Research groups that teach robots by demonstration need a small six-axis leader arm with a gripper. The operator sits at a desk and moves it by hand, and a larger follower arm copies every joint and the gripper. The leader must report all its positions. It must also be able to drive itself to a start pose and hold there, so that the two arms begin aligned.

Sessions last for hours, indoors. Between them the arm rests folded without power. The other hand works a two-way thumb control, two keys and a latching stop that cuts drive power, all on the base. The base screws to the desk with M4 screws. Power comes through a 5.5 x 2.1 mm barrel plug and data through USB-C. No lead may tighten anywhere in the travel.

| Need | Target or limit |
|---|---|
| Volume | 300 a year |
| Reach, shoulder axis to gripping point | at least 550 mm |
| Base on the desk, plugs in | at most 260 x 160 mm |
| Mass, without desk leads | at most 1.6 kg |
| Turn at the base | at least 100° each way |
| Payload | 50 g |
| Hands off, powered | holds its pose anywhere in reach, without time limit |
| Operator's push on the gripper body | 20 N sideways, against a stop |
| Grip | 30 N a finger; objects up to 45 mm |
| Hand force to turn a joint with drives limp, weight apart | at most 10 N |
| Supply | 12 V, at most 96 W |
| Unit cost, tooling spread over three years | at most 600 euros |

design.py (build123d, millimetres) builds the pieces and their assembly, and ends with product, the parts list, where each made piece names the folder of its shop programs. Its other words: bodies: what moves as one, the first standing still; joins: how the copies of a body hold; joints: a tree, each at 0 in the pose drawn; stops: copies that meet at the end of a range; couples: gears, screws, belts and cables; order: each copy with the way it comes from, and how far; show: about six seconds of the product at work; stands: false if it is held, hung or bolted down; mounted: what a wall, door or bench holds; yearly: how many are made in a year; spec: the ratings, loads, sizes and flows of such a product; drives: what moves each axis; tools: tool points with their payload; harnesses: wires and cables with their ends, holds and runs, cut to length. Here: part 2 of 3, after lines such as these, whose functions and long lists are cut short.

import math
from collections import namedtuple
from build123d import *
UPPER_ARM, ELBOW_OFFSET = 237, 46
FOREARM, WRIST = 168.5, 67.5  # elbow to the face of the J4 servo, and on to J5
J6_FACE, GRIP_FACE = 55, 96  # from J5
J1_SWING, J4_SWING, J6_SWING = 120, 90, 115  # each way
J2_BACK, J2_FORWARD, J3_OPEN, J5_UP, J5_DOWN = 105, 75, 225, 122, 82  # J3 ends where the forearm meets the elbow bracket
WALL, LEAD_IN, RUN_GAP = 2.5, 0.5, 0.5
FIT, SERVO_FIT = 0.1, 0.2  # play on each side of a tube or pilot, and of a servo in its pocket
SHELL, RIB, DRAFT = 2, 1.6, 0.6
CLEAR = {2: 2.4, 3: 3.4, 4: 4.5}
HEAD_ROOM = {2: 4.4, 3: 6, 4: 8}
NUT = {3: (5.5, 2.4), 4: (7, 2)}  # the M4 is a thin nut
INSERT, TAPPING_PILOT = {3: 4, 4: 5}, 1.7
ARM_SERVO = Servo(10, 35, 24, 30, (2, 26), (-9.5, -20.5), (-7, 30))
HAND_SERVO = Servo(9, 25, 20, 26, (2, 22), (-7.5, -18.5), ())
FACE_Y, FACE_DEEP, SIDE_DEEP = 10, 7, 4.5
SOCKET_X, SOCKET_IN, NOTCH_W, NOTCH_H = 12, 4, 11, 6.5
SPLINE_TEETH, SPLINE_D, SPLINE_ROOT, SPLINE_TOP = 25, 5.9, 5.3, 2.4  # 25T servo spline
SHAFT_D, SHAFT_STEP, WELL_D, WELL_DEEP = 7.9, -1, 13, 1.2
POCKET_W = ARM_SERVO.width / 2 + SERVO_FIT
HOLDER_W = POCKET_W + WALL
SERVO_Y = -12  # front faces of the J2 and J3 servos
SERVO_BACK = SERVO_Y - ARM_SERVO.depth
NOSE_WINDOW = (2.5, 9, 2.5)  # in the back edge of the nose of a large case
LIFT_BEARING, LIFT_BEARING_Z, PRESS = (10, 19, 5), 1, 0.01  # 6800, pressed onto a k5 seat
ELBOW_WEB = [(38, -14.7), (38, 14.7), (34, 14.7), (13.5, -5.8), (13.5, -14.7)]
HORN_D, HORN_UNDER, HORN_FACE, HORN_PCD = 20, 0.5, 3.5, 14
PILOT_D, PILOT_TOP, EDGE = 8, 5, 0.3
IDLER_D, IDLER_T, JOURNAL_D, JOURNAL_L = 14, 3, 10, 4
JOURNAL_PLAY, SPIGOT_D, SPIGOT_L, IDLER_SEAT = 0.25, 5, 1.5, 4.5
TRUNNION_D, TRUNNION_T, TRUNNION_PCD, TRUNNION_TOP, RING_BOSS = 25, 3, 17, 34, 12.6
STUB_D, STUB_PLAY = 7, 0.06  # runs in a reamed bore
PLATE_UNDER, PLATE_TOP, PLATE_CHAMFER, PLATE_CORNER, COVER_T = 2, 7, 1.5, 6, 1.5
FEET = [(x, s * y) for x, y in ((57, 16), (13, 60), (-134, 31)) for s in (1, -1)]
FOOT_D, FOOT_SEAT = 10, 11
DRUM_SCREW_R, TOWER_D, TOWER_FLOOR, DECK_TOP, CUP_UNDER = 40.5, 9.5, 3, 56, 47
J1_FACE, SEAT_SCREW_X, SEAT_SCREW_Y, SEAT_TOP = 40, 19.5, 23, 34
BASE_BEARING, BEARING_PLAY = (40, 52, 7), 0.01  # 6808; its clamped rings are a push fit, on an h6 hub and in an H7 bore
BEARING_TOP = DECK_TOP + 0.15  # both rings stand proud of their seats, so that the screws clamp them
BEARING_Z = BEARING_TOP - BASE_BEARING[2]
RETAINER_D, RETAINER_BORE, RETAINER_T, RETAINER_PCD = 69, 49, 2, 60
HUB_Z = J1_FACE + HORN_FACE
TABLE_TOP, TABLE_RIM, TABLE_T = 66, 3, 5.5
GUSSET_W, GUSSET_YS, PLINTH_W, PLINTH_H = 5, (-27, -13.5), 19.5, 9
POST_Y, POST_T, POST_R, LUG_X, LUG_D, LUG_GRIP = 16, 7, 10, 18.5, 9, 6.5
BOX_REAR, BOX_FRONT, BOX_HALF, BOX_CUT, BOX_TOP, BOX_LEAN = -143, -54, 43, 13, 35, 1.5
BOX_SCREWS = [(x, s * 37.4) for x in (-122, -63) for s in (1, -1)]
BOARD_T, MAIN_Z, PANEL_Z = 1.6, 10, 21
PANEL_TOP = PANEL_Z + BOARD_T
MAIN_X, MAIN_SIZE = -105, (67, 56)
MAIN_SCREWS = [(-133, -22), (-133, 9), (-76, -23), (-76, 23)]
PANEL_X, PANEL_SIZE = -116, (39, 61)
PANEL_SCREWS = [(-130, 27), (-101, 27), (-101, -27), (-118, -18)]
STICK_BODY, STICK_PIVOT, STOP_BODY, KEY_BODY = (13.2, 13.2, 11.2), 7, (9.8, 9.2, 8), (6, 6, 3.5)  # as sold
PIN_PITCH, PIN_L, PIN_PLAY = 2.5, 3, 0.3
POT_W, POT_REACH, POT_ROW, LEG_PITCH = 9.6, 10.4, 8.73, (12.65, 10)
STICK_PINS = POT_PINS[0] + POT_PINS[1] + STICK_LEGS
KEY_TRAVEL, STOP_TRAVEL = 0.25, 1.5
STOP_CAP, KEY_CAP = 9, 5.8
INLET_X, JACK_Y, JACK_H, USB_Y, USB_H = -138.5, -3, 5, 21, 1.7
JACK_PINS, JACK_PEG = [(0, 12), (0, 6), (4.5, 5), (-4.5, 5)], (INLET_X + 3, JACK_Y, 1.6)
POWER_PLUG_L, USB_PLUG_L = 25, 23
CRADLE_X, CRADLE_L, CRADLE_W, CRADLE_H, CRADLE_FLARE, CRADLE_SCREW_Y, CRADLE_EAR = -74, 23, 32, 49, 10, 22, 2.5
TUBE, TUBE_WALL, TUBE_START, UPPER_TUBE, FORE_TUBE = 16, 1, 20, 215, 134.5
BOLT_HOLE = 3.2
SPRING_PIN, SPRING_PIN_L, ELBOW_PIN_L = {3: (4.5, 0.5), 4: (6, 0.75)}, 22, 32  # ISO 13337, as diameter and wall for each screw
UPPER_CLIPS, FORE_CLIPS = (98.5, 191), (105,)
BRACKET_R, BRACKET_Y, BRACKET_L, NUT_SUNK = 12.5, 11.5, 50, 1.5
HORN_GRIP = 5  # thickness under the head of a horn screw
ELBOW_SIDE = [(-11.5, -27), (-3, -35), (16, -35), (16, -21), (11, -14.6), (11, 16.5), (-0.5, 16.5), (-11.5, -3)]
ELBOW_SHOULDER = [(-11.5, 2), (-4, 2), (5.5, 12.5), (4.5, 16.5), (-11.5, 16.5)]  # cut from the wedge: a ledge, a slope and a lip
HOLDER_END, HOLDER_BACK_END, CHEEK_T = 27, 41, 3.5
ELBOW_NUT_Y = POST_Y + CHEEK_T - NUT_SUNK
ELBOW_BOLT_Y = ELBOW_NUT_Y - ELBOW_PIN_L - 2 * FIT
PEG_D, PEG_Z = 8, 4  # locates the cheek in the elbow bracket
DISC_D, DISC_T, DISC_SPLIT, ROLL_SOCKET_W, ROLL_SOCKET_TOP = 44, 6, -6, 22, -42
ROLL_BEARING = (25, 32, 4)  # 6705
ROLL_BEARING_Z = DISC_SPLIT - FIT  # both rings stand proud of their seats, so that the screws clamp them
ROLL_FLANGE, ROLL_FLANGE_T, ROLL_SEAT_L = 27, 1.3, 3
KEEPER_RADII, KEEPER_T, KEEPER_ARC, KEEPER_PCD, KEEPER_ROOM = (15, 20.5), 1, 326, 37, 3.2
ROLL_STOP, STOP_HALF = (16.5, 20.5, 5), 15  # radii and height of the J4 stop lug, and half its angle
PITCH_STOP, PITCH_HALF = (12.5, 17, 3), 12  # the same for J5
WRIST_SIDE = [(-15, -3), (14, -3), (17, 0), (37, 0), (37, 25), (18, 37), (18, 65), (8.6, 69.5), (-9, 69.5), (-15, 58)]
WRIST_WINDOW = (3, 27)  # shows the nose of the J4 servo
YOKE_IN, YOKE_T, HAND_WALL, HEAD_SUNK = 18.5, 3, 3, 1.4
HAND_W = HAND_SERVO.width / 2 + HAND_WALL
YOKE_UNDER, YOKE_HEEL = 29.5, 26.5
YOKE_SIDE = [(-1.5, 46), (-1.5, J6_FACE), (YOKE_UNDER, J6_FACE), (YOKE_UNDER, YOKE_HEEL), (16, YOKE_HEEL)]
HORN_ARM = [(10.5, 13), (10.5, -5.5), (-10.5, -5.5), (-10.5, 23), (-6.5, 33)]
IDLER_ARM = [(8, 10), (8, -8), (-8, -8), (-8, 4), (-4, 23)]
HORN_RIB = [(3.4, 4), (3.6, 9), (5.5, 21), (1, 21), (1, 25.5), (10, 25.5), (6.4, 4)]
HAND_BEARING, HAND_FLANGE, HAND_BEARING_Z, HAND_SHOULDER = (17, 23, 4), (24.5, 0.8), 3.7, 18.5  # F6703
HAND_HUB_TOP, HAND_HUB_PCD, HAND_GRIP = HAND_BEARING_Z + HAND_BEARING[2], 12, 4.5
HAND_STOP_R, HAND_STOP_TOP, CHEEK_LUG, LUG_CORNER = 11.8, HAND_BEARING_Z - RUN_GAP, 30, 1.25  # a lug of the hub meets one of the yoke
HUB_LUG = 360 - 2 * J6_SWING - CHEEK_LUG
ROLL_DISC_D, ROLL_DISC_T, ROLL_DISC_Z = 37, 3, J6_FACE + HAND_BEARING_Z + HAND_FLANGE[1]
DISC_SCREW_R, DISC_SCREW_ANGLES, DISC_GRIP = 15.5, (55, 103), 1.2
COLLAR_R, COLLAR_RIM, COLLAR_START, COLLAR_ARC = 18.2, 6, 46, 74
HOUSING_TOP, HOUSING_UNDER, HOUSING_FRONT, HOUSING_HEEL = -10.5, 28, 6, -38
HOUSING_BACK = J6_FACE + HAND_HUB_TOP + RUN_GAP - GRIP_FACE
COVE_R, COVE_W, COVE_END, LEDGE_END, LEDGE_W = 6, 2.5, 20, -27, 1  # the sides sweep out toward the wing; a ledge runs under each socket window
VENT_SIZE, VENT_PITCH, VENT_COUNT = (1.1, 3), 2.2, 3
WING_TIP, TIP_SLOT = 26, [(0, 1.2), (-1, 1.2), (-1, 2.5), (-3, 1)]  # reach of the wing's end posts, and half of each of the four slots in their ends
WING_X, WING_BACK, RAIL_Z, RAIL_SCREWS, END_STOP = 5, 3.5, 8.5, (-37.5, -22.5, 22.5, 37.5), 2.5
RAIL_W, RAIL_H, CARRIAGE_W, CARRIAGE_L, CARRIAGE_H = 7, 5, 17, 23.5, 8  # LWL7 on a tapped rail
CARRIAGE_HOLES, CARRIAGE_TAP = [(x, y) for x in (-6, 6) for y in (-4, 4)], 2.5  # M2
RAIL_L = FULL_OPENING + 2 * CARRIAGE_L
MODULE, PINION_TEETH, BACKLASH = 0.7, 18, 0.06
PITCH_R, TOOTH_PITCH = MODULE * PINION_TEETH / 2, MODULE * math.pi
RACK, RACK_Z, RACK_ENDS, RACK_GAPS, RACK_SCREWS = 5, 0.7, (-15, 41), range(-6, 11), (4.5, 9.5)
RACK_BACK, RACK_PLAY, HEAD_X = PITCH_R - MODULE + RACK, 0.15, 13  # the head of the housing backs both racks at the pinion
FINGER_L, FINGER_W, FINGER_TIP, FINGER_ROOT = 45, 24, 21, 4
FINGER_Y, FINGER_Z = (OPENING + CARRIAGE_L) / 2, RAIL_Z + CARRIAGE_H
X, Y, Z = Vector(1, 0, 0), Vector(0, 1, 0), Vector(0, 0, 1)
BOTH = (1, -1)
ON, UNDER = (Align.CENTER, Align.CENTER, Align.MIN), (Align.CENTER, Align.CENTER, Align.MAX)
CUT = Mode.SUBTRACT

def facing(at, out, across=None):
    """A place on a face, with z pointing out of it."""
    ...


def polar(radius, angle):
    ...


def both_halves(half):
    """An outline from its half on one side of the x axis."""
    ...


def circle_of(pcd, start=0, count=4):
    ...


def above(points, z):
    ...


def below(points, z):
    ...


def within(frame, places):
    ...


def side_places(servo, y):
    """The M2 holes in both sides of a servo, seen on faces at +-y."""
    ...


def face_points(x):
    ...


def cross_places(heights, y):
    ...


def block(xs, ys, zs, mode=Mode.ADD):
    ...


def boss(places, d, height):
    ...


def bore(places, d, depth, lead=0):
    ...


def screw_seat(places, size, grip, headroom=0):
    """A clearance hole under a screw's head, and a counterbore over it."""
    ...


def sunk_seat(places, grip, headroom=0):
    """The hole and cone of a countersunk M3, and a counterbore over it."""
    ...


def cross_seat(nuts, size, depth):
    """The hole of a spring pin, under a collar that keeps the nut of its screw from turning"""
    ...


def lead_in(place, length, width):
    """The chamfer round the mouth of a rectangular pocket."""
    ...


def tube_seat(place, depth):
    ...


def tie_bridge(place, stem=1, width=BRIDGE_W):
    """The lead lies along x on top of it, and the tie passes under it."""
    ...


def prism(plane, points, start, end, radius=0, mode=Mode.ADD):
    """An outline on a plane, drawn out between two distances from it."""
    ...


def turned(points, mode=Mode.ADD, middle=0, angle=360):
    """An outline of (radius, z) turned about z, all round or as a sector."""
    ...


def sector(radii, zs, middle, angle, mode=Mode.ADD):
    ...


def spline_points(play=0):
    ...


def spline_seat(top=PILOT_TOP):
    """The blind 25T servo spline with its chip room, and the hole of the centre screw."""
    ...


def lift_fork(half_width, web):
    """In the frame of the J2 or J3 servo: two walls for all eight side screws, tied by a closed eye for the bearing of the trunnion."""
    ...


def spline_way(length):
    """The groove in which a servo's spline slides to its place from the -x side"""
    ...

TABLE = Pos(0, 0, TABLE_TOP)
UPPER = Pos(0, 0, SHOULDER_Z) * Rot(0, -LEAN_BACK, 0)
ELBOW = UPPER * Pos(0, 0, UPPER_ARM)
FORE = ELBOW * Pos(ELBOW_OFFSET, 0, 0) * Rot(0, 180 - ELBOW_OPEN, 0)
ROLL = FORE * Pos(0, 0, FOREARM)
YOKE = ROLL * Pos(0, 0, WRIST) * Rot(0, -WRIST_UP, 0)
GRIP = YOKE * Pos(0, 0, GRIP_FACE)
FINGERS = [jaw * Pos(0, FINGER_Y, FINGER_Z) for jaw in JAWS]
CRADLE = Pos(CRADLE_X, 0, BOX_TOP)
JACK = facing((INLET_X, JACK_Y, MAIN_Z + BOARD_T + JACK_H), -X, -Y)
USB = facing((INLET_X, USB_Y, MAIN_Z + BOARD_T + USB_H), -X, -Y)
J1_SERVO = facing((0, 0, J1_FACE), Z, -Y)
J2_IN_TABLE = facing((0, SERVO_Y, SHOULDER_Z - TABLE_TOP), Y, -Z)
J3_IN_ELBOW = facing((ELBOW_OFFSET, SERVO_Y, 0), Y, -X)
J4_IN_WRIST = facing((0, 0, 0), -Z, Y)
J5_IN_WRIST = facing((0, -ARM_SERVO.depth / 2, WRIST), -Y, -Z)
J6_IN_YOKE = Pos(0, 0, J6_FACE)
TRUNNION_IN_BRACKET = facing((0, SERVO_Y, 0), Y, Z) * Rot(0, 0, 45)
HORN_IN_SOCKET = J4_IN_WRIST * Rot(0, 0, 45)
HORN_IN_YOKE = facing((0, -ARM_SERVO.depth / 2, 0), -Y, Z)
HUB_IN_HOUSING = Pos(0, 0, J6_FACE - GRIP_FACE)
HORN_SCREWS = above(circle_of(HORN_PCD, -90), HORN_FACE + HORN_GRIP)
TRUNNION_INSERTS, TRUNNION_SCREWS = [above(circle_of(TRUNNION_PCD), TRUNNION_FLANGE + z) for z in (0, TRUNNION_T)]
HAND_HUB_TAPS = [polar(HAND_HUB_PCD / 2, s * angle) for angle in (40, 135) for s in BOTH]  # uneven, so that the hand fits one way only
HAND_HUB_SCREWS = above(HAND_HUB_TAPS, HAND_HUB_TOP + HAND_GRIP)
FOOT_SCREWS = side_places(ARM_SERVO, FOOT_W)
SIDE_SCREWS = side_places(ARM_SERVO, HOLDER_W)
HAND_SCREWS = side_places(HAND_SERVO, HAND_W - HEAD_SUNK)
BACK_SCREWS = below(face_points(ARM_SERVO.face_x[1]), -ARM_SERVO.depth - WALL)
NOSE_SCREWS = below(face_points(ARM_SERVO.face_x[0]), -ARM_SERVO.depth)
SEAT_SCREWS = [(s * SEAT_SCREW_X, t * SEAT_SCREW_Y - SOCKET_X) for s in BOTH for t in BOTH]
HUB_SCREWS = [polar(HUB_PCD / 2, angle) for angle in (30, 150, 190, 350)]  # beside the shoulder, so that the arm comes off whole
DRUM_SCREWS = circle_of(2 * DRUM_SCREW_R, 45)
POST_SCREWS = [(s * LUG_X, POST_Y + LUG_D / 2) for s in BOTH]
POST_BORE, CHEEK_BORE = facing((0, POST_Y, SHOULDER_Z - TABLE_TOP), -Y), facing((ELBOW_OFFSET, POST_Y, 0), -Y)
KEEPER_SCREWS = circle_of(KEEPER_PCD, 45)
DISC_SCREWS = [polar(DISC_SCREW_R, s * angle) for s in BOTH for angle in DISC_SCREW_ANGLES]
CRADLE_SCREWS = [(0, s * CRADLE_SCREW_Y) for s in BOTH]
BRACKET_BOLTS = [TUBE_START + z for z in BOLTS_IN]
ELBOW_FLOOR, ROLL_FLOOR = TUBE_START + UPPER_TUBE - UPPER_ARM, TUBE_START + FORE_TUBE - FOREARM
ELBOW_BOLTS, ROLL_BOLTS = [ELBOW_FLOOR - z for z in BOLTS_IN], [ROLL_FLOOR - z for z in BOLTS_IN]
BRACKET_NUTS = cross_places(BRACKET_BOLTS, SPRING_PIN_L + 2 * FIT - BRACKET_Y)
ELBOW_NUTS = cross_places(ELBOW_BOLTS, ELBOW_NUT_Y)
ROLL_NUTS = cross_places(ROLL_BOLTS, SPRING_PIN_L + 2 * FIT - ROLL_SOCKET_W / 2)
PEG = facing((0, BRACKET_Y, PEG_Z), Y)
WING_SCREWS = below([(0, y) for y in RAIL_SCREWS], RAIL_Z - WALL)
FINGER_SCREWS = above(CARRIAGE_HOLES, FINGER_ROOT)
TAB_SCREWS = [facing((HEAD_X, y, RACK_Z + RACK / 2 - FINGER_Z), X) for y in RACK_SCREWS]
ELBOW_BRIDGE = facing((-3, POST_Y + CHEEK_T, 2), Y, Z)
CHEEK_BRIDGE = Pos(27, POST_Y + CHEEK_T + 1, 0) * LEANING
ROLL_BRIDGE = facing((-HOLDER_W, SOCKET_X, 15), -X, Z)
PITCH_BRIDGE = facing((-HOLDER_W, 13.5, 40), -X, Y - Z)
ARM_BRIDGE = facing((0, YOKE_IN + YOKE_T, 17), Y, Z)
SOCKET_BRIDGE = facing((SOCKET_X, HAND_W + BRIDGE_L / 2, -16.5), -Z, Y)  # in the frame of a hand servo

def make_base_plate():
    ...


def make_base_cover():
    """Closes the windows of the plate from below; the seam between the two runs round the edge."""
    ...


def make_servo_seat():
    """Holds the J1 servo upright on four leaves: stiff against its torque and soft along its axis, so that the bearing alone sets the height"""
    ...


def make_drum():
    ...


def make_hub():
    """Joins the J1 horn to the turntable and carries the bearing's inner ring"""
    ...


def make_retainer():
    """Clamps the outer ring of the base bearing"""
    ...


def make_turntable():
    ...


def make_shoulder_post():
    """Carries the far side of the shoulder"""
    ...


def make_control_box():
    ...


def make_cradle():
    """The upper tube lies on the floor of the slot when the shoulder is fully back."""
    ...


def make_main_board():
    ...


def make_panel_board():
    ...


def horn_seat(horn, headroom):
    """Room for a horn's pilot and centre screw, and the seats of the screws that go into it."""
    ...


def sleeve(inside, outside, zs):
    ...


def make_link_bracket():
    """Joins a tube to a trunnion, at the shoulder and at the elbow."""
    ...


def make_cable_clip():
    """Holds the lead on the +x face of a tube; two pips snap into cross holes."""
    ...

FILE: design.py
def make_elbow_bracket():
    """A socket for the upper tube, and a wedge that carries the holder of the J3 servo beside it."""
    near = SERVO_BACK - WALL
    (rear, _), (_, low), (front, _) = ELBOW_SIDE[:3]
    tail = ELBOW_OFFSET - ARM_SERVO.tail - RUN_GAP  # the servo's tail stands clear, so that the trunnion alone sets its place
    with BuildPart() as elbow:
        prism(Plane.XZ, ELBOW_SIDE, -BRACKET_Y, -near, 1.5)
        prism(Plane.XY, [(rear, -BRACKET_Y), (rear, near), (4, near)], low, -low, mode=CUT)
        prism(Plane.XY, [(front, -BRACKET_Y), (6, near), (front, near)], low, -HOLDER_W, mode=CUT)
        prism(Plane.YZ, [(-BRACKET_Y, low), (near, -HOLDER_W), (near, low)], rear, front, mode=CUT)
        prism(Plane.XZ, ELBOW_SHOULDER, BRACKET_Y, -near, mode=CUT)
        block((tail - WALL, HOLDER_END), (near, SERVO_Y - RUN_GAP), (-HOLDER_W, HOLDER_W))
        prism(Plane.XZ, [(HOLDER_END, -HOLDER_W), (HOLDER_BACK_END, -POCKET_W), (HOLDER_BACK_END, POCKET_W), (HOLDER_END, HOLDER_W)], -SERVO_BACK, -near)
        block((tail, HOLDER_END), (SERVO_BACK, -BRACKET_Y), (-POCKET_W, POCKET_W), CUT)
        prism(Plane.XZ, [(HOLDER_END - LEAD_IN, -POCKET_W), (HOLDER_END, -POCKET_W - LEAD_IN), (HOLDER_END, POCKET_W + LEAD_IN), (HOLDER_END - LEAD_IN, POCKET_W)],
              BRACKET_Y, -SERVO_BACK, mode=CUT)
        add(J3_IN_ELBOW * lift_fork(HOLDER_W, ELBOW_WEB))
        with Locations(*[(ELBOW_OFFSET - SOCKET_X, near, s * HOLDER_W) for s in BOTH]):
            Box(NOTCH_W, 2 * WALL, 2 * SOCKET_IN, mode=CUT)  # notches over the sockets
        # Lightening pockets in the wedge and over the tube
        prism(Plane.XY, [(5, SERVO_BACK + 1), (tail + 1, SERVO_BACK + 1), (tail + 1, SERVO_Y - WALL), (-4, SERVO_Y - WALL), (-4, -21)], ELBOW_BOLTS[0] + 5, -0.5, mode=CUT)
        block((3.5, tail + 1), (SERVO_BACK + 4, SERVO_Y - WALL), (-1, 7), CUT)
        block((-2, tail + 1), (WALL - BRACKET_Y, BRACKET_Y - WALL), (ELBOW_FLOOR + WALL, POCKET_W - 3), CUT)
        tube_seat(facing((0, 0, low), -Z), ELBOW_FLOOR - low)
        screw_seat(cross_places(ELBOW_BOLTS, ELBOW_BOLT_Y), 3, WALL, -near)
        bore(ELBOW_NUTS, SPRING_PIN[3][0], ELBOW_NUT_Y - ELBOW_BOLT_Y)
        screw_seat(within(J3_IN_ELBOW, SIDE_SCREWS), 2, WALL)
        bore([PEG], PEG_D + 2 * FIT, WALL, EDGE)
    return elbow.part


def make_elbow_cheek():
    """Carries the far side of the elbow"""
    low, half = ELBOW_BOLTS[1] - 5, TUBE / 2
    with BuildPart() as cheek:
        with BuildSketch(Plane.XZ.offset(-POST_Y)) as side:
            Polygon((-half, low), (half, low), (20, -17), (ELBOW_OFFSET, -POST_R), (ELBOW_OFFSET, POST_R), (-half, POST_R), align=None)
            fillet(side.vertices().filter_by_position(Axis.X, -half, half), 4)
            with Locations((ELBOW_OFFSET, 0)):
                Circle(POST_R)
        extrude(amount=-CHEEK_T)
        prism(Plane.XZ, [(-half, low), (half, low), (half, POST_R), (-half, POST_R)], -POST_Y, -BRACKET_Y, 4)
        boss([CHEEK_BORE * Pos(0, 0, -POST_T)], 2 * STUB_D, POST_T)
        bore([CHEEK_BORE], STUB_D, POST_T, LEAD_IN)
        cross_seat(ELBOW_NUTS, 3, POST_Y)
        boss([PEG * Pos(0, 0, -WALL)], PEG_D, WALL)
        tie_bridge(ELBOW_BRIDGE)
        tie_bridge(CHEEK_BRIDGE, 3)
    return cheek.part


# ---- Wrist
def make_roll_socket():
    """Ends the forearm; the screws of the J4 horn clamp the inner ring of the roll bearing between it and the roll hub."""
    rim, face, shoulder, spigot = DISC_D / 2, DISC_SPLIT - RUN_GAP, ROLL_FLANGE / 2, ROLL_BEARING[0] / 2 - FIT
    back, room, skirt = face - DISC_T, ROLL_BEARING_Z - KEEPER_ROOM, KEEPER_RADII[1] + 0.4
    tip = ROLL_BEARING_Z + ROLL_BEARING[2] - ROLL_SEAT_L - FIT
    with BuildPart() as socket:
        with BuildSketch(Plane.XY.offset(ROLL_SOCKET_TOP)):
            RectangleRounded(ROLL_SOCKET_W, ROLL_SOCKET_W, 2.5)
        extrude(amount=back - ROLL_SOCKET_TOP)
        chamfer(socket.edges().group_by(Axis.Z)[0], 1)
        turned([(0, back), (rim - 1, back), (rim, back + 1), (rim, face), (skirt, face), (skirt, room), (shoulder, room), (shoulder, ROLL_BEARING_Z),
                (spigot, ROLL_BEARING_Z), (spigot, tip - EDGE), (spigot - EDGE, tip), (0, tip)])
        sector((ROLL_STOP[0] - RUN_GAP, skirt), (DISC_SPLIT - ROLL_STOP[2] - EDGE, room), 90, 2 * (J4_SWING + STOP_HALF), CUT)  # way of the stop lug
        tube_seat(facing((0, 0, ROLL_SOCKET_TOP), -Z), ROLL_FLOOR - ROLL_SOCKET_TOP)
        horn_seat(HORN_IN_SOCKET, -ROLL_FLOOR)
        cross_seat(ROLL_NUTS, 4, ROLL_SOCKET_W + 1)
    return socket.part


def roll_hub_outline():
    seat, shoulder = (ROLL_BEARING[0] - BEARING_PLAY) / 2, ROLL_BEARING_Z + ROLL_BEARING[2]
    end = shoulder - ROLL_SEAT_L
    return [(seat - EDGE, end), (seat, end + EDGE), (seat, shoulder), (ROLL_FLANGE / 2, shoulder), (ROLL_FLANGE / 2, shoulder + ROLL_FLANGE_T)]


def make_roll_hub():
    """A cup over the J4 horn, whose flange lies behind the inner ring of the roll bearing"""
    outline = roll_hub_outline()
    end, top = outline[0][1], outline[-1][1]
    with BuildPart() as hub:
        turned([(0, end), *outline, (0, top)])
        bore([Pos(0, 0, top)], HORN_D + RUN_GAP, top + HORN_FACE, EDGE)
        bore([Pos()], PILOT_D + FIT, -end)
        bore(above(circle_of(HORN_PCD, 45), 0), CLEAR[3], -end)
    return hub.part


def make_roll_keeper():
    """Clamps the outer ring of the roll bearing; the stop lug stands in its gap"""
    with BuildPart() as keeper:
        sector(KEEPER_RADII, (0, KEEPER_T), -90, KEEPER_ARC)
        bore(above(KEEPER_SCREWS, KEEPER_T), CLEAR[2], KEEPER_T)
    return keeper.part


def make_wrist_block():
    """A disc and a sleeve for the J4 servo, whose sides run on to hold the J5 servo."""
    rim, half = DISC_D / 2, ARM_SERVO.depth / 2
    ends, step = (-ARM_SERVO.nose - SERVO_FIT, ARM_SERVO.tail + SERVO_FIT), WRIST - ARM_SERVO.tail - SERVO_FIT
    rise, reach = polar(2 * HOLDER_W, (J5_UP + J5_DOWN) / 2 + PITCH_HALF)
    with BuildPart() as wrist:
        prism(Plane.YZ, WRIST_SIDE, -HOLDER_W, HOLDER_W, 1.5)
        chamfer([e for face in wrist.faces().filter_by(Axis.X) for e in face.edges()], 0.8)
        turned([(0, DISC_SPLIT), (rim - EDGE, DISC_SPLIT), (rim, DISC_SPLIT + EDGE), (rim, -1), (rim - 1, 0), (0, 0)])
        block((-POCKET_W, POCKET_W), ends, (-SERVO_FIT, 2 * WRIST), CUT)
        block((-POCKET_W, POCKET_W), (-half, half), (step, 2 * WRIST), CUT)
        block((1 - POCKET_W, POCKET_W - 1), (-half, 0), WRIST_WINDOW, CUT)
        lead_in(Pos(0, 0, max(z for _, z in WRIST_SIDE)), 2 * POCKET_W, DISC_D)
        lead_in(Pos(0, 0, step), 2 * (POCKET_W - LEAD_IN), -2 * ends[0])
        bore(below([(0, 0)], DISC_SPLIT), ROLL_BEARING[1], ROLL_BEARING_Z + ROLL_BEARING[2] - DISC_SPLIT, EDGE)
        bore([Pos()], 2 * KEEPER_RADII[0], -DISC_SPLIT)
        bore(below(KEEPER_SCREWS, DISC_SPLIT), TAPPING_PILOT, -DISC_SPLIT)
        # The stop lug of J4, and the two faces that stop J5
        sector(ROLL_STOP[:2], (DISC_SPLIT - ROLL_STOP[2], DISC_SPLIT), 90, 2 * STOP_HALF)
        prism(Plane.XZ, [(0, WRIST), (reach, WRIST + rise), (0, 2 * WRIST), (-reach, WRIST + rise)], -half, -YOKE_IN, mode=CUT)
        with Locations(*[servo * Pos(SOCKET_X, 0, SOCKET_IN - ARM_SERVO.depth) for servo in (J4_IN_WRIST, J5_IN_WRIST)]):
            Box(NOTCH_W, 2 * HOLDER_W, NOTCH_H - 1, mode=CUT)  # windows of the sockets
        screw_seat(within(J4_IN_WRIST, SIDE_SCREWS) + within(J5_IN_WRIST, SIDE_SCREWS), 2, WALL)
        tie_bridge(ROLL_BRIDGE)
        tie_bridge(PITCH_BRIDGE)
    return wrist.part


def cheek_collar(side):
    """A cheek flares out behind the roll disc; the flange of the J6 bearing is its pilot."""
    inner, seat, rim = HAND_SERVO.width / 2, HAND_FLANGE[0] / 2 + FIT, ROLL_DISC_Z - COLLAR_RIM
    with BuildPart() as collar:
        turned([(inner, COLLAR_START), (HAND_W - FIT, COLLAR_START), (COLLAR_R, rim), (COLLAR_R, ROLL_DISC_Z), (seat + EDGE, ROLL_DISC_Z), (seat, ROLL_DISC_Z - EDGE),
                (seat, J6_FACE + SERVO_FIT), (inner, J6_FACE + SERVO_FIT)], middle=side * sum(DISC_SCREW_ANGLES) / 2, angle=COLLAR_ARC)
        block((-COLLAR_R, COLLAR_R), (-inner, inner), (COLLAR_START, J6_FACE + SERVO_FIT), CUT)
    return collar.part


def yoke_cheek(side, arm):
    """What both cheeks share: an arm at J5, cranked in to the side of the J6 servo, and half a floor under it."""
    outer, inner = YOKE_IN + YOKE_T, HAND_SERVO.width / 2
    nose = arm[1][1]
    plan = [(YOKE_IN, nose), (outer, nose), (outer, YOKE_HEEL - 1), (HAND_W, 35.5), (HAND_W, J6_FACE), (inner, J6_FACE), (inner, 28), (YOKE_IN, 23.5)]
    with BuildPart() as cheek:
        prism(Plane.YZ, [(side * y, z) for y, z in plan], -YOKE_UNDER, YOKE_UNDER)
        prism(Plane.XY, [(11, side * outer), (22, side * HAND_W), (YOKE_UNDER, side * HAND_W), (YOKE_UNDER, side * outer)], nose, J6_FACE, mode=CUT)
        block((HAND_SERVO.tail + FIT, YOKE_UNDER), (side * FIT, side * inner), (J6_FACE - HAND_SERVO.depth, J6_FACE))
        with BuildSketch(Plane.XZ) as outline:
            Polygon(*YOKE_SIDE, *arm, align=None)
            throat, *corners = outline.vertices().filter_by_position(Axis.Y, 0, J6_FACE).sort_by_distance(arm[0])
            fillet(corners, 2.5)
            fillet(outline.vertices().sort_by_distance(throat)[0], 25)
            fillet(outline.vertices().group_by(Axis.Y)[0], 7)
        extrude(amount=outer, both=True, mode=Mode.INTERSECT)
        add(cheek_collar(side))
        bore(above(DISC_SCREWS, ROLL_DISC_Z), TAPPING_PILOT, COLLAR_RIM, EDGE)
        screw_seat(within(J6_IN_YOKE, HAND_SCREWS), 2, HAND_WALL, 2 * HAND_WALL)
    return cheek.part


def make_horn_cheek():
    socket = J6_FACE - HAND_SERVO.depth + SOCKET_IN
    with BuildPart() as cheek:
        add(yoke_cheek(-1, HORN_ARM))
        prism(Plane.XZ, HORN_RIB, YOKE_IN, YOKE_IN + YOKE_T + 1.2, 0.8)  # stiffening rib
        bore([facing((0, -YOKE_IN, 0), Y)], PILOT_D + 2 * FIT, YOKE_T, EDGE)
        screw_seat(within(HORN_IN_YOKE, HORN_SCREWS[:3]), 3, HORN_GRIP)
        sector((HAND_SHOULDER / 2 + RUN_GAP, HAND_W), (J6_FACE + SERVO_FIT, J6_FACE + HAND_STOP_TOP), -90, CHEEK_LUG)  # stop lug of J6
        # Channel for the lead of the near socket
        prism(Plane.YZ, [(-9, socket + 2.5), (-11, socket + 1.5), (-14, socket - 2), (-14, 24), (-9, 24)], SOCKET_X - 4.5, SOCKET_X + 4.5, mode=CUT)
    return cheek.part


def make_idler_cheek():
    with BuildPart() as cheek:
        add(yoke_cheek(1, IDLER_ARM))
        bore([facing((0, YOKE_IN, 0), -Y)], JOURNAL_D, YOKE_T, LEAD_IN)
        with Locations((SOCKET_X, HAND_W, J6_FACE - HAND_SERVO.depth + SOCKET_IN)):
            Box(NOTCH_W, 2 * HAND_W, NOTCH_H - 1, mode=CUT)  # window of the far socket
        lug = [polar(r, 90 - (J5_UP - J5_DOWN) / 2 + s * PITCH_HALF) for s in BOTH for r in PITCH_STOP[:2][::-s]]
        prism(Plane.XZ, lug, -YOKE_IN, PITCH_STOP[2] - YOKE_IN)  # stop lug of J5
        tie_bridge(J6_IN_YOKE * SOCKET_BRIDGE, 2)
        tie_bridge(ARM_BRIDGE)
    return cheek.part


def horn_outline(d=HORN_D, face=HORN_FACE):
    hub, rim = PILOT_D / 2, d / 2
    return [(hub - EDGE, SHAFT_STEP), (hub, SHAFT_STEP + EDGE), (hub, HORN_UNDER), (rim - EDGE, HORN_UNDER), (rim, HORN_UNDER + EDGE),
            (rim, face - EDGE), (rim - EDGE, face)]


def idler_outline():
    spigot, journal, tip, top = SPIGOT_D / 2 - FIT, (JOURNAL_D - JOURNAL_PLAY) / 2, -SPIGOT_L, IDLER_T + JOURNAL_L
    return [(spigot - EDGE, tip), (spigot, tip + EDGE), (spigot, 0), (IDLER_D / 2, 0), (IDLER_D / 2, IDLER_T), (journal, IDLER_T),
            (journal, top - LEAD_IN), (journal - LEAD_IN, top)]


def make_idler():
    """The stub axle opposite the J5 horn"""
    top = IDLER_T + JOURNAL_L
    with BuildPart() as idler:
        turned([(0, -SPIGOT_L), *idler_outline(), (0, top)])
        bore([Pos(0, 0, top)], HEAD_ROOM[3], top - IDLER_SEAT)
        bore([Pos(0, 0, top)], BOLT_HOLE, top + SPIGOT_L)
    return idler.part


def make_roll_disc():
    """Ties the two cheeks and holds the outer ring of the J6 bearing."""
    with BuildPart() as disc:
        Cylinder(ROLL_DISC_D / 2, ROLL_DISC_T, align=ON)
        bore(below([(0, 0)], 0), HAND_BEARING[1] - PRESS, ROLL_DISC_T, EDGE)  # M7 seat of the F6703
        screw_seat(above(DISC_SCREWS, DISC_GRIP), 2, DISC_GRIP, ROLL_DISC_T)
    return disc.part


def hand_hub_outline():
    seat, shoulder, lug = (HAND_BEARING[0] - BEARING_PLAY) / 2, HAND_SHOULDER / 2, HAND_STOP_TOP - FIT
    return [*horn_outline()[:3], (HAND_STOP_R, HORN_UNDER), (HAND_STOP_R, lug), (shoulder, lug), (shoulder, HAND_BEARING_Z),
            (seat, HAND_BEARING_Z), (seat, HAND_HUB_TOP - EDGE), (seat - EDGE, HAND_HUB_TOP)]


def make_hand_hub():
    """Joins the J6 spline to the gripper housing, and carries the bearing's inner ring and the stop lug"""
    with BuildPart() as hub:
        turned([(0, SHAFT_STEP), *hand_hub_outline(), (0, HAND_HUB_TOP)])
        with BuildSketch() as way:  # the flange is milled away but for the lug
            Circle(ROLL_DISC_D / 2)
            Circle(HAND_BEARING[0] / 2, mode=CUT)
            Polygon((0, 0), *[polar(ROLL_DISC_D, 90 - s * HUB_LUG / 2) for s in BOTH], align=None, mode=CUT)
            fillet(way.vertices().filter_by_position(Axis.Y, 1, HAND_BEARING[0] / 2), LUG_CORNER)
        extrude(amount=HAND_STOP_TOP, mode=CUT)
        spline_seat()
        bore([Pos(0, 0, HAND_HUB_TOP)], HEAD_ROOM[3], HAND_HUB_TOP - PILOT_TOP)
        bore(above(HAND_HUB_TAPS, HAND_HUB_TOP), 3, HAND_HUB_TOP)  # tapped M3
    return hub.part


# ---- Gripper: z = 0 is the face of its servo, +x is its underside
def side_cove(side):
    """The concave sweep of a side of the housing, out to a lip behind the racks."""
    start = -math.sqrt(COVE_R ** 2 - (COVE_R - COVE_W) ** 2)
    with BuildSketch(Plane.YZ.offset(HOUSING_TOP + 1.2)) as cove:
        with Locations((side * (HAND_W + COVE_W / 2 - RUN_GAP), (start + SERVO_FIT) / 2)):
            Rectangle(COVE_W, SERVO_FIT - start)
        with Locations((side * (HAND_W + COVE_R), start)):
            Circle(COVE_R, mode=CUT)
    extrude(cove.sketch, COVE_END - HOUSING_TOP - 1.2, dir=X)


def wing_post(side):
    """Guards the end of the rail; its tip has the section of a slotted 10 x 10 bar, sintered in as a relief"""
    outer = side * (RAIL_L / 2 + END_STOP)
    block((-WING_X, WING_X), (side * (RAIL_L / 2 + RUN_GAP), outer), (RAIL_Z, WING_TIP))
    with BuildSketch(facing((0, outer, WING_TIP - WING_X), side * Y, X)) as relief:
        with PolarLocations(WING_X, 4):
            Polygon(*both_halves(TIP_SLOT), align=None)
        Circle(1)
    extrude(relief.sketch, -1, mode=CUT)


def make_gripper_housing():
    """A channel for the gripper servo, a head in which the racks run, and a cross wing that carries the rail."""
    pocket, span, heel = HAND_SERVO.width / 2 + SERVO_FIT, RAIL_L / 2, ROLL_DISC_D / 2 + 2 * RUN_GAP
    ledge = [(heel + 3 * LEDGE_W, HAND_W), (heel + LEDGE_W, HAND_W + LEDGE_W), (heel, HAND_W + LEDGE_W)]
    wing = [(HAND_W, -6), (HAND_W + 2, 1), (HAND_W + 6, WING_BACK), (span + END_STOP, WING_BACK), (span + END_STOP, RAIL_Z + 4), (span, RAIL_Z + 4), (span, RAIL_Z)]
    head = [(HOUSING_TOP, -5), (-HEAD_X, -2), (-HEAD_X, RAIL_Z - 1), (1 - HEAD_X, RAIL_Z), (HEAD_X, RAIL_Z), (HEAD_X + WALL, HOUSING_FRONT), (HEAD_X + WALL, -5)]
    with BuildPart() as housing:
        block((HOUSING_TOP, HOUSING_UNDER), (-HAND_W, HAND_W), (HOUSING_HEEL, HOUSING_FRONT))
        fillet(housing.edges().filter_by(Axis.Z), 1.2)
        block((HOUSING_TOP, heel), (-HAND_W, HAND_W), (HOUSING_HEEL, HOUSING_BACK), CUT)
        prism(Plane.XY, both_halves(ledge), HOUSING_HEEL, LEDGE_END)
        prism(Plane.XZ, head, -HAND_W, HAND_W)
        prism(Plane.YZ, wing + [(-y, z) for y, z in reversed(wing)], -WING_X, WING_X)
        for side in BOTH:
            side_cove(side)
            wing_post(side)
        block((-HEAD_X, HAND_SERVO.tail + SERVO_FIT), (-pocket, pocket), (-HAND_SERVO.depth - SERVO_FIT, SERVO_FIT), CUT)
        lead_in(facing((HOUSING_TOP, 0, -HAND_SERVO.depth / 2), -X, Y), 2 * pocket, HAND_SERVO.depth + 2 * SERVO_FIT)
        lead_in(facing((-HEAD_X, 0, -HAND_SERVO.depth / 2), -X, Y), 2 * pocket, HAND_SERVO.depth + 2 * SERVO_FIT)
        # Ways of the racks and of the servo's spline, the mouth for the pinion and the J6 screws, and two lightening pockets
        for s in BOTH:
            block((s * WING_X, s * (RACK_BACK + RACK_PLAY)), (-HAND_W, HAND_W), (RACK_Z - RUN_GAP, RACK_Z + RACK + RUN_GAP), CUT)
            for t in BOTH:
                lead_in(facing((s * (RACK_BACK + RACK_PLAY - RACK / 2), t * HAND_W, RACK_Z + RACK / 2), t * Y, X), RACK, RACK)
        spline_way(HEAD_X)
        bore([Pos(0, 0, RAIL_Z)], HORN_PCD + HEAD_ROOM[3], RAIL_Z, LEAD_IN)
        block((HEAD_X + 1, HOUSING_UNDER - WALL), (-pocket, pocket), (0, HOUSING_FRONT - SHELL), CUT)
        block((HAND_SHOULDER / 2 + SHELL, HAND_SERVO.tail), (1 - pocket, pocket - 1), (HOUSING_BACK + SHELL, -HAND_SERVO.depth), CUT)
        # A pad lies on the hub and on the inner ring of the J6 bearing, and a pilot centres it
        boss(below([(0, 0)], HOUSING_BACK), HAND_SHOULDER, RUN_GAP)
        boss(below([(0, 0)], HOUSING_BACK), HEAD_ROOM[3] - 2 * FIT, RUN_GAP + 0.8)
        sunk_seat(within(HUB_IN_HOUSING, HAND_HUB_SCREWS), HAND_GRIP, HAND_GRIP)
        screw_seat(WING_SCREWS, 3, RAIL_Z, RAIL_Z)
        screw_seat(HAND_SCREWS, 2, HAND_WALL)
        with Locations((SOCKET_X, 0, SOCKET_IN - HAND_SERVO.depth)):
            Box(NOTCH_W, 2 * HAND_W, NOTCH_H - 1, mode=CUT)  # windows of the sockets
        flutes = [facing((x, s * HAND_W, -HAND_SERVO.depth / 2), s * Y, Z) for x in HAND_SERVO.side_x for s in BOTH]
        with BuildSketch(*flutes):
            SlotCenterToCenter(HAND_SERVO.side_z[0] - HAND_SERVO.side_z[1], HEAD_ROOM[2])
        extrude(amount=-HEAD_SUNK, mode=CUT)
        with BuildSketch(*flutes):  # vents between the screws
            with GridLocations(VENT_PITCH, 0, VENT_COUNT, 1):
                Rectangle(*VENT_SIZE)
        extrude(amount=-HAND_WALL, mode=CUT)
        tie_bridge(SOCKET_BRIDGE, 2)
    return housing.part

def flank_angle(radius):
    """Half the angle that a tooth of the pinion fills at a radius: a 20 degree involute."""
    pressure = math.radians(20)
    here = math.acos(min(1, PITCH_R * math.cos(pressure) / radius))
    return math.degrees((TOOTH_PITCH / 2 - BACKLASH) / (2 * PITCH_R) + math.tan(pressure) - pressure - math.tan(here) + here)


def make_pinion():
    """Drives both racks from the spline of the gripper servo"""
    root, base, tip = PITCH_R - 1.25 * MODULE, PITCH_R * math.cos(math.radians(20)), PITCH_R + MODULE
    radii, step = [base + (tip + FIT - base) * k / 4 for k in range(5)], 360 / PINION_TEETH
    left, right = [polar(r, flank_angle(r)) for r in radii], [polar(r, step - flank_angle(r)) for r in radii]
    with BuildSketch() as gap:
        with BuildLine():
            Spline(*left)
            Spline(*right)
            Line(left[-1], right[-1])
            Polyline(left[0], polar(root, flank_angle(base)), polar(root, step - flank_angle(base)), right[0])
        make_face()
    with BuildPart() as pinion:
        turned([(0, SHAFT_STEP), *horn_outline(2 * tip, PILOT_TOP), (0, PILOT_TOP)])
        with BuildSketch():
            with PolarLocations(0, PINION_TEETH):
                add(gap.sketch)
        extrude(amount=PILOT_TOP, mode=CUT)
        spline_seat()
    return pinion.part


def rack_holes():
    return [facing((FINGER_Y + y, MODULE - RACK, RACK / 2), -Y) for y in RACK_SCREWS]


def make_rack():
    """Its pitch line is the x axis"""
    half, slope = (TOOTH_PITCH / 2 + BACKLASH) / 2, math.tan(math.radians(20))
    with BuildPart() as rack:
        block(RACK_ENDS, (MODULE - RACK, MODULE), (0, RACK))
        with BuildSketch():
            with Locations(*[(k * TOOTH_PITCH, 0) for k in RACK_GAPS]):
                Polygon(*[(s * (half + y * slope), y) for s, y in ((-1, -1.25 * MODULE), (1, -1.25 * MODULE), (1, MODULE), (-1, MODULE))], align=None)
        extrude(amount=RACK, mode=CUT)
        bore(rack_holes(), 2, RACK)  # tapped M2
    return rack.part


def make_finger():
    """Stands on its carriage; the gripping face is toward -y, and the operator's pad toward +y."""
    half, side, rack = CARRIAGE_L / 2, FINGER_W / 2, RACK_Z - FINGER_Z
    from_grip, tab = Plane((0, -half, 0), Y, X), (RACK_SCREWS[0] - WALL, half)
    with BuildPart() as finger:
        prism(Plane.XZ, [(-side, -4), (side, -4), (side, 24), (FINGER_TIP / 2, FINGER_L), (-FINGER_TIP / 2, FINGER_L), (-side, 24)], -half, half, 3)
        prism(from_grip, [(0, 0), (CARRIAGE_L, 0), (CARRIAGE_L, SHELL), (19, FINGER_ROOT), (14, FINGER_ROOT), (11.5, 7.5), (9.5, 21), (6.5, 23), (4, FINGER_L), (0, FINGER_L)],
              -side, side, mode=Mode.INTERSECT)
        prism(from_grip, [(8, 23), (5.2, 24.5), (3, FINGER_L), (8, FINGER_L)], 2.5 - FINGER_TIP / 2, FINGER_TIP / 2 - 2.5, mode=CUT)  # finger pad
        # A tab beside the carriage, with a rebate that locates the rack
        block((CARRIAGE_W / 2 + FIT, HEAD_X), tab, (rack, FINGER_ROOT))
        block((0, RACK_BACK), tab, (rack, rack + RACK), CUT)
        chamfer(finger.edges().group_by(Axis.Z)[0], EDGE)
        screw_seat(FINGER_SCREWS + TAB_SCREWS, 2, FINGER_ROOT)
        with BuildSketch(Plane.XY.offset(FINGER_ROOT)):  # two flutes in the back, for the heads of the screws
            with Locations(*[(x, 0) for x, y in CARRIAGE_HOLES if y > 0]):
                SlotCenterToCenter(2 * CARRIAGE_HOLES[-1][1], HEAD_ROOM[2], rotation=90)
        extrude(amount=FINGER_L, mode=CUT)
    return finger.part


# ---- Bought units
def servo_holes(servo):
    """The tapped holes of a case, as (place, size, depth)."""
    corners = [p for x in servo.face_x for p in face_points(x)]
    return ([(p, 2, SIDE_DEEP) for p in side_places(servo, servo.width / 2)]
            + [(p, 2, FACE_DEEP) for p in above(corners, 0) + below(corners, -servo.depth)]
            + [(facing((0, 0, SPIGOT_L - servo.depth), -Z), 3, 6)])


def servo_socket(servo, side):
    """The mouth of a three-pin Molex SPOX socket; its pins lie along x."""
    return facing((SOCKET_X, side * (servo.width / 2 - SOCKET_IN), SOCKET_IN - servo.depth), side * Y, X)


def servo_case(servo):
    length, middle = servo.nose + servo.tail, (servo.tail - servo.nose) / 2
    with BuildPart() as case:
        with BuildSketch(Pos(middle, 0)):
            RectangleRounded(length, servo.width, 2.5)
        extrude(amount=-servo.depth)
        chamfer([e for face in case.faces().filter_by(Axis.Z) for e in face.edges()], EDGE)
        with BuildSketch(Pos(middle, 0, -4), Pos(middle, 0, 3 - servo.depth)):  # seams of the three case sections
            Rectangle(length, servo.width)
            RectangleRounded(length - 2 * EDGE, servo.width - 2 * EDGE, 2.5, mode=CUT)
        extrude(amount=EDGE, mode=CUT)
        if servo is ARM_SERVO:
            with Locations((NOSE_WINDOW[0] / 2 - servo.nose, 0, -servo.depth)):
                Box(*NOSE_WINDOW, align=ON, mode=CUT)
        bore([Pos()], WELL_D, WELL_DEEP)
        bore([Pos()], SHAFT_D + FIT, 9)
        bore(below([(0, 0)], -servo.depth), SPIGOT_D, SPIGOT_L)
        for place, size, depth in servo_holes(servo):
            bore([place], size, depth)
        with Locations(*[(SOCKET_X, s * servo.width / 2, -servo.depth) for s in BOTH]):
            Box(NOTCH_W, 2 * SOCKET_IN, NOTCH_H, align=ON, mode=CUT)
        with Locations(*[servo_socket(servo, s) for s in BOTH]):
            Box(10.1, 4.1, 4.6, align=UNDER, mode=CUT)
    return case.part


def make_servo_output():
    with BuildPart() as shaft:
        boss(below([(0, 0)], SHAFT_STEP), SHAFT_D, 7.9)
        prism(Plane.XY, spline_points(), SHAFT_STEP, SPLINE_TOP)
        bore([Pos(0, 0, SPLINE_TOP)], 3, 6)
    return shaft.part


def make_horn():
    pilot = [(PILOT_D / 2, HORN_FACE), (PILOT_D / 2, PILOT_TOP - EDGE), (PILOT_D / 2 - EDGE, PILOT_TOP)]
    with BuildPart() as horn:
        turned([(0, SHAFT_STEP), *horn_outline(), *pilot, (0, PILOT_TOP)])
        spline_seat()
        bore(above(circle_of(HORN_PCD), HORN_FACE), 3, HORN_FACE)  # tapped M3
    return horn.part


def bearing_rings(size, flange=None):
    inside, outside, width = size
    split = inside + (outside - inside) / 3
    with BuildPart() as outer:
        add(sleeve(split + FIT, outside, (0, width)))
        if flange:
            add(sleeve(outside, flange[0], (0, flange[1])))
    return sleeve(inside, split, (0, width)), outer.part


def rail_section(play=0):
    half = [(RAIL_W / 2, 0), (RAIL_W / 2, 2.7), (RAIL_W / 2 - 0.6, 3.4), (RAIL_W / 2, 4.1), (RAIL_W / 2, RAIL_H + play)]
    return [(x + play, z) for x, z in half] + [(-x - play, z) for x, z in reversed(half)]


def make_rail():
    with BuildPart() as rail:
        prism(Plane.XZ, rail_section(), FIT - RAIL_L / 2, RAIL_L / 2 - FIT)
        bore(below([(0, y) for y in RAIL_SCREWS], 0), 3, RAIL_H)
    return rail.part


def make_carriage():
    with BuildPart() as carriage:
        block((-CARRIAGE_W / 2, CARRIAGE_W / 2), (-CARRIAGE_L / 2, CARRIAGE_L / 2), (1.5, CARRIAGE_H))
        chamfer(carriage.edges().filter_by(Axis.Y), EDGE)
        prism(Plane.XZ, rail_section(0.03), -CARRIAGE_L, CARRIAGE_L, mode=CUT)
        bore(above(CARRIAGE_HOLES, CARRIAGE_H), 2, CARRIAGE_TAP)
    return carriage.part


PANEL_ROOM = BOX_TOP - PANEL_TOP  # from the panel board to the top of the box


def solder_pins(land):
    for x, y, hole in land:
        boss(below([(x, y)], 1), hole - PIN_PLAY, PIN_L + 1)


def make_joystick_base():
    height = STICK_BODY[2]
    with BuildPart() as base:
        Box(*STICK_BODY, align=ON)
        fillet(base.edges().filter_by(Axis.Z), 0.5)
        with PolarLocations(0, 2, angular_range=180):  # the potentiometers
            Box(POT_REACH, POT_W, height - 0.5, align=(Align.MIN, Align.CENTER, Align.MIN))
        solder_pins(STICK_PINS)
        with Locations((0, 0, STICK_PIVOT)):
            Sphere(4.05, mode=CUT)
            Cone(2.1, 3.4, height - STICK_PIVOT, align=ON, mode=CUT)
    return base.part


def make_joystick_knob():
    with BuildPart() as knob:
        turned([(0, 0), (2, 0), (2, 5.9), (5.5, 5.9), (5.2, 7.2), (3.5, 9.5), (3.2, 14), (4.9, 17), (4.9, 20), (3.8, 21.5), (0, 21.5)])
        Sphere(4)
    return knob.part


def switch_body(size, travel, land=()):
    top = size[2]
    with BuildPart() as body:
        Box(*size, align=ON)
        solder_pins(land)
        turned([(0, top - 1.5 - travel), (2.3, top - 1.5 - travel), (2.3, top - 0.8), (1.8, top - 0.8), (1.8, top), (0, top)], CUT)
    return body.part


def switch_cap(size, outline, proud):
    body, under = size[2], PANEL_ROOM - WALL
    with BuildPart() as cap:
        turned([(0, body - 1.5), (2.25, body - 1.5), (2.25, body - 0.8), (1.75, body - 0.8), (1.75, under), (0, under)])
        extrude(Pos(0, 0, under) * outline, WALL + proud)
        fillet(cap.edges().group_by(Axis.Z)[-1], 0.8)
    return cap.part


def make_lamp():
    with BuildPart() as lamp:
        Cylinder(2, 4, align=ON)
        Cylinder(1.5, PANEL_ROOM, align=ON)
        with Locations((0, 0, PANEL_ROOM)):
            Sphere(1.5)
    return lamp.part


# Sockets and plugs: z = 0 is the mouth, z points out of it, y is up
def make_power_socket():
    with BuildPart() as socket:
        block((-5, 5), (-JACK_H, 4), (-13, 0))
        bore([Pos()], 5.5, 9.5)  # barrel 5.5 x 2.1
        boss([Pos(0, 0, -9.5)], 2, 8)
        boss([facing((side, -JACK_H, -deep), -Y) for side, deep in JACK_PINS], 0.8, 3)
    return socket.part


def make_power_plug():
    with BuildPart() as plug:
        turned([(1.05, -9), (2.75, -9), (2.75, 0), (4.2, 0), (4.2, 10), (3.2, 11.5), (2.9, 21), (1.9, POWER_PLUG_L), (0, POWER_PLUG_L), (0, 0), (1.05, 0)])
        for z in (14, 17, 20):
            sector((2.3, 4), (z, z + 1), 0, 360, CUT)  # ribs of the strain relief
    return plug.part


def make_usb_socket():
    with BuildPart() as socket:
        with BuildSketch():
            RectangleRounded(9, 2 * USB_H, 1.2)
        extrude(amount=-7.3)
        with BuildSketch():
            SlotOverall(8.3, 2.5)  # USB type C
        extrude(amount=-6.6, mode=CUT)
    return socket.part


def make_usb_plug():
    with BuildPart() as plug:
        with BuildSketch():
            SlotOverall(8.3, 2.5)
        extrude(amount=-6.5)
        with BuildSketch():
            SlotOverall(11, 5.5)
        extrude(amount=14)
        turned([(0, 14), (2.4, 14), (1.8, USB_PLUG_L), (0, USB_PLUG_L)])
    return plug.part


def make_foot():
    with BuildPart() as foot:
        Cone(0.42 * FOOT_D, FOOT_D / 2, PLATE_UNDER, align=UNDER)
    return foot.part


HEADS = {("ISO4762", 2): (3.8, 2, 1.5), ("ISO4762", 3): (5.5, 3, 2.5), ("ISO4762", 4): (7, 4, 3),
         ("ISO7380", 3): (5.7, 1.65, 2), ("ISO7380", 4): (7.6, 2.2, 2.5), ("ISO10642", 3): (6.72, 1.86, 2),
         ("ISO7045", 2): (4, 1.6, 0), ("TAPPING", 2.2): (4.2, 1.8, 0)}


def make_screw(standard, d, length):
    head, high, key = HEADS[standard, d]
    top = 0 if standard == "ISO10642" else high
    with BuildPart() as screw:
        Cylinder(d / 2, length, align=UNDER)
        if standard == "ISO10642":
            Cone(d / 2, head / 2, high, align=UNDER)
        else:
            Cylinder(head / 2, high, align=ON)
            fillet(screw.edges().group_by(Axis.Z)[-1], high * (0.1 if standard == "ISO4762" else 0.8 if key else 0.5))
        with BuildSketch(Plane.XY.offset(top)):
            if key:
                RegularPolygon(key / 2, 6, major_radius=False)
            else:
                Rectangle(d, 0.5)
                Rectangle(0.5, d)
        extrude(amount=-0.55 * high, mode=CUT)
    return screw.part


def make_nut(size):
    with BuildPart() as nut:
        with BuildSketch():
            RegularPolygon(NUT[size][0] / 2, 6, major_radius=False)
            Circle(size / 2, mode=CUT)
        extrude(amount=NUT[size][1])
    return nut.part


def make_spring_pin(size, length):
    """As it sits in its hole, a few hundredths over size, with the slit in line with the load."""
    d, wall = SPRING_PIN[size]
    inner, outer = d / 2 - wall, d / 2 + 2 * PRESS
    with BuildPart() as pin:
        turned([(inner, 0), (inner, -length), (outer - 2 * FIT, -length), (outer, LEAD_IN - length), (outer, -LEAD_IN), (outer - 2 * FIT, 0)], angle=350)
    return pin.part


def make_insert(size):
    return sleeve(size, size + 1, (-INSERT[size], 0))


# ---- Where the copies sit: piece, then site, then places
CASES = {"J1": J1_SERVO, "J2": TABLE * J2_IN_TABLE, "J3": ELBOW * J3_IN_ELBOW, "J4": ROLL * J4_IN_WRIST, "J5": ROLL * J5_IN_WRIST,
         "J6": YOKE * J6_IN_YOKE, "grip": GRIP}
OUTPUTS = {"J1": J1_SERVO, "J2": UPPER * TRUNNION_IN_BRACKET, "J3": FORE * TRUNNION_IN_BRACKET, "J4": ROLL * HORN_IN_SOCKET, "J5": YOKE * HORN_IN_YOKE,
           "J6": GRIP * HUB_IN_HOUSING, "grip": GRIP}
LIFT_AXES, WRIST_AXES, HAND_AXES = ("J2", "J3"), ("J4", "J5"), ("J6", "grip")
SERVOS = {"Arm servo": ("J1",), "Lift servo": LIFT_AXES, "Wrist servo": WRIST_AXES, "Hand servo": HAND_AXES}
IDLER = CASES["J5"] * facing((0, 0, -ARM_SERVO.depth), -Z)
CLIPS = [UPPER * Pos(0, 0, z) * Rot(0, 0, 180) for z in UPPER_CLIPS] + [FORE * Pos(0, 0, z) for z in FORE_CLIPS]

SITES = {
    **{name: {j: [CASES[j]] for j in axes} for name, axes in SERVOS.items()},
    **{name + " output": {j: [OUTPUTS[j]] for j in axes} for name, axes in SERVOS.items()},
    "Horn": {j: [OUTPUTS[j]] for j in ("J1", *WRIST_AXES)},
    "Trunnion": {j: [OUTPUTS[j]] for j in LIFT_AXES},
    **{"Lift bearing " + ring: {j: [OUTPUTS[j] * Pos(0, 0, LIFT_BEARING_Z)] for j in LIFT_AXES} for ring in ("inner", "outer")},
    "Idler": {"J5": [IDLER]},
    "Button screw M3x6": {**{j: [OUTPUTS[j] * Pos(0, 0, PILOT_TOP)] for j in OUTPUTS if j not in LIFT_AXES},
                          "retainer": above(circle_of(RETAINER_PCD), BEARING_TOP + RETAINER_T),
                          "cheek": within(OUTPUTS["J5"] * Pos(0, 0, YOKE_T - HORN_GRIP), HORN_SCREWS[:3]), "rail": within(GRIP, WING_SCREWS)},
    "Button screw M3x10": {"J5": [IDLER * Pos(0, 0, IDLER_SEAT)], "main": above(MAIN_SCREWS, MAIN_Z + BOARD_T)},
    "Cap screw M3x8": {**{j: within(OUTPUTS[j], HORN_SCREWS) for j in ("J1", "J4")},
                       "seat": above(SEAT_SCREWS, J1_FACE - ARM_SERVO.depth), "drum": above(DRUM_SCREWS, PLATE_TOP + TOWER_FLOOR)},
    "Cap screw M3x12": {"post": above(POST_SCREWS, TABLE_TOP + LUG_GRIP)},
    "Cap screw M2x6": {**{j: within(CASES[j], SIDE_SCREWS) for j in ("J1", "J3", *WRIST_AXES)},
                       "far": within(FINGERS[0], FINGER_SCREWS), "near": within(FINGERS[1], FINGER_SCREWS)},
    "Cap screw M2x8": {"J2": within(CASES["J2"], FOOT_SCREWS)},
    "Cap screw M4x8": {"cradle": within(CRADLE, above(CRADLE_SCREWS, CRADLE_EAR))},
    "Pan screw M2x5": {j: within(CASES[j], HAND_SCREWS) for j in HAND_AXES},
    # Those at J2, J3 and J5 close the cases and come fitted with the servos
    "Pan screw M2x6": {"J2": within(CASES["J2"], NOSE_SCREWS), "foot": within(CASES["J2"], BACK_SCREWS), "J3": within(CASES["J3"], NOSE_SCREWS),
                       "J5": within(CASES["J5"], above([p for x in ARM_SERVO.face_x for p in face_points(x)], 0)),
                       "far": within(FINGERS[0], TAB_SCREWS), "near": within(FINGERS[1], TAB_SCREWS)},
    "Button screw M3x25": {"J2": within(UPPER, cross_places(BRACKET_BOLTS, -BRACKET_Y)), "J3": within(FORE, cross_places(BRACKET_BOLTS, -BRACKET_Y))},
    "Button screw M3x35": {"elbow": within(ELBOW, cross_places(ELBOW_BOLTS, ELBOW_BOLT_Y)), **{j: [OUTPUTS[j] * Pos(0, 0, TRUNNION_TOP)] for j in LIFT_AXES}},
    "Button screw M4x25": {"roll": within(ROLL, cross_places(ROLL_BOLTS, -ROLL_SOCKET_W / 2))},
    "Nut M3": {"J2": within(UPPER, BRACKET_NUTS), "J3": within(FORE, BRACKET_NUTS), "elbow": within(ELBOW, ELBOW_NUTS)},
    "Nut M4": {"roll": within(ROLL, ROLL_NUTS)},
    "Spring pin 4.5x22": {"J2": within(UPPER, BRACKET_NUTS), "J3": within(FORE, BRACKET_NUTS)},
    "Spring pin 4.5x32": {"elbow": within(ELBOW, ELBOW_NUTS)},
    "Spring pin 6x22": {"roll": within(ROLL, ROLL_NUTS)},
    "Countersunk screw M3x8": {j: within(OUTPUTS[j], TRUNNION_SCREWS) for j in LIFT_AXES},
    "Countersunk screw M3x10": {"box": below(BOX_SCREWS, PLATE_UNDER), "J6": within(OUTPUTS["J6"], HAND_HUB_SCREWS)},
    "Countersunk screw M3x25": {"table": above(HUB_SCREWS, TABLE_TOP + PLINTH_H)},
    "Tapping screw": {"panel": below(PANEL_SCREWS, PANEL_Z), "keeper": within(ROLL, below(KEEPER_SCREWS, ROLL_BEARING_Z - KEEPER_T)),
                      "disc": within(YOKE, above(DISC_SCREWS, ROLL_DISC_Z + DISC_GRIP))},
    "Insert M3": {"drum": above(circle_of(RETAINER_PCD), DECK_TOP), "box": below(BOX_SCREWS, PLATE_TOP), "post": above(POST_SCREWS, TABLE_TOP),
                  **{j: within(OUTPUTS[j], TRUNNION_INSERTS) for j in LIFT_AXES}},
    "Insert M4": {"box": within(CRADLE, above(CRADLE_SCREWS, 0))},
    "Foot": {"plate": above(FEET, PLATE_UNDER)},
    "Spacer": {"main": above(MAIN_SCREWS, PLATE_TOP)},
}


def placed(name, piece):
    return [place * piece for places in SITES[name].values() for place in places]


if __name__ == "__main__":
    output, bracket, cable_clip, finger, rack, carriage = make_servo_output(), make_link_bracket(), make_cable_clip(), make_finger(), make_rack(), make_carriage()
    base_inner, base_outer = bearing_rings(BASE_BEARING)
    lift_inner, lift_outer = bearing_rings(LIFT_BEARING)
    roll_inner, roll_outer = bearing_rings(ROLL_BEARING)
    hand_inner, hand_outer = bearing_rings(HAND_BEARING, HAND_FLANGE)
    switch, button = switch_body(KEY_BODY, KEY_TRAVEL), switch_cap(KEY_BODY, Circle(KEY_CAP / 2), 2)
    assembly = Compound(children=[
        Location() * make_base_plate(),  # Base plate-1
        Pos(0, 0, PLATE_UNDER - COVER_T) * make_base_cover(),  # Base cover-1
        Location() * make_servo_seat(),  # Servo seat-1
        Location() * make_drum(),  # Drum-1
        Pos(0, 0, HUB_Z) * make_hub(),  # Hub-1
        Pos(0, 0, BEARING_Z) * base_inner,  # Base bearing inner-1
        Pos(0, 0, BEARING_Z) * base_outer,  # Base bearing outer-1
        Pos(0, 0, BEARING_TOP) * make_retainer(),  # Retainer-1
        TABLE * make_turntable(),  # Turntable-1
        TABLE * make_shoulder_post(),  # Shoulder post-1
        Location() * make_control_box(),  # Control box-1
        CRADLE * make_cradle(),  # Cradle-1
        Pos(MAIN_X, 0, MAIN_Z) * make_main_board(),  # Main board-1
        Pos(PANEL_X, 0, PANEL_Z) * make_panel_board(),  # Panel board-1
        JACK * make_power_socket(),  # Power socket-1
        JACK * make_power_plug(),  # Power plug-1
        USB * make_usb_socket(),  # USB socket-1
        USB * make_usb_plug(),  # USB plug-1
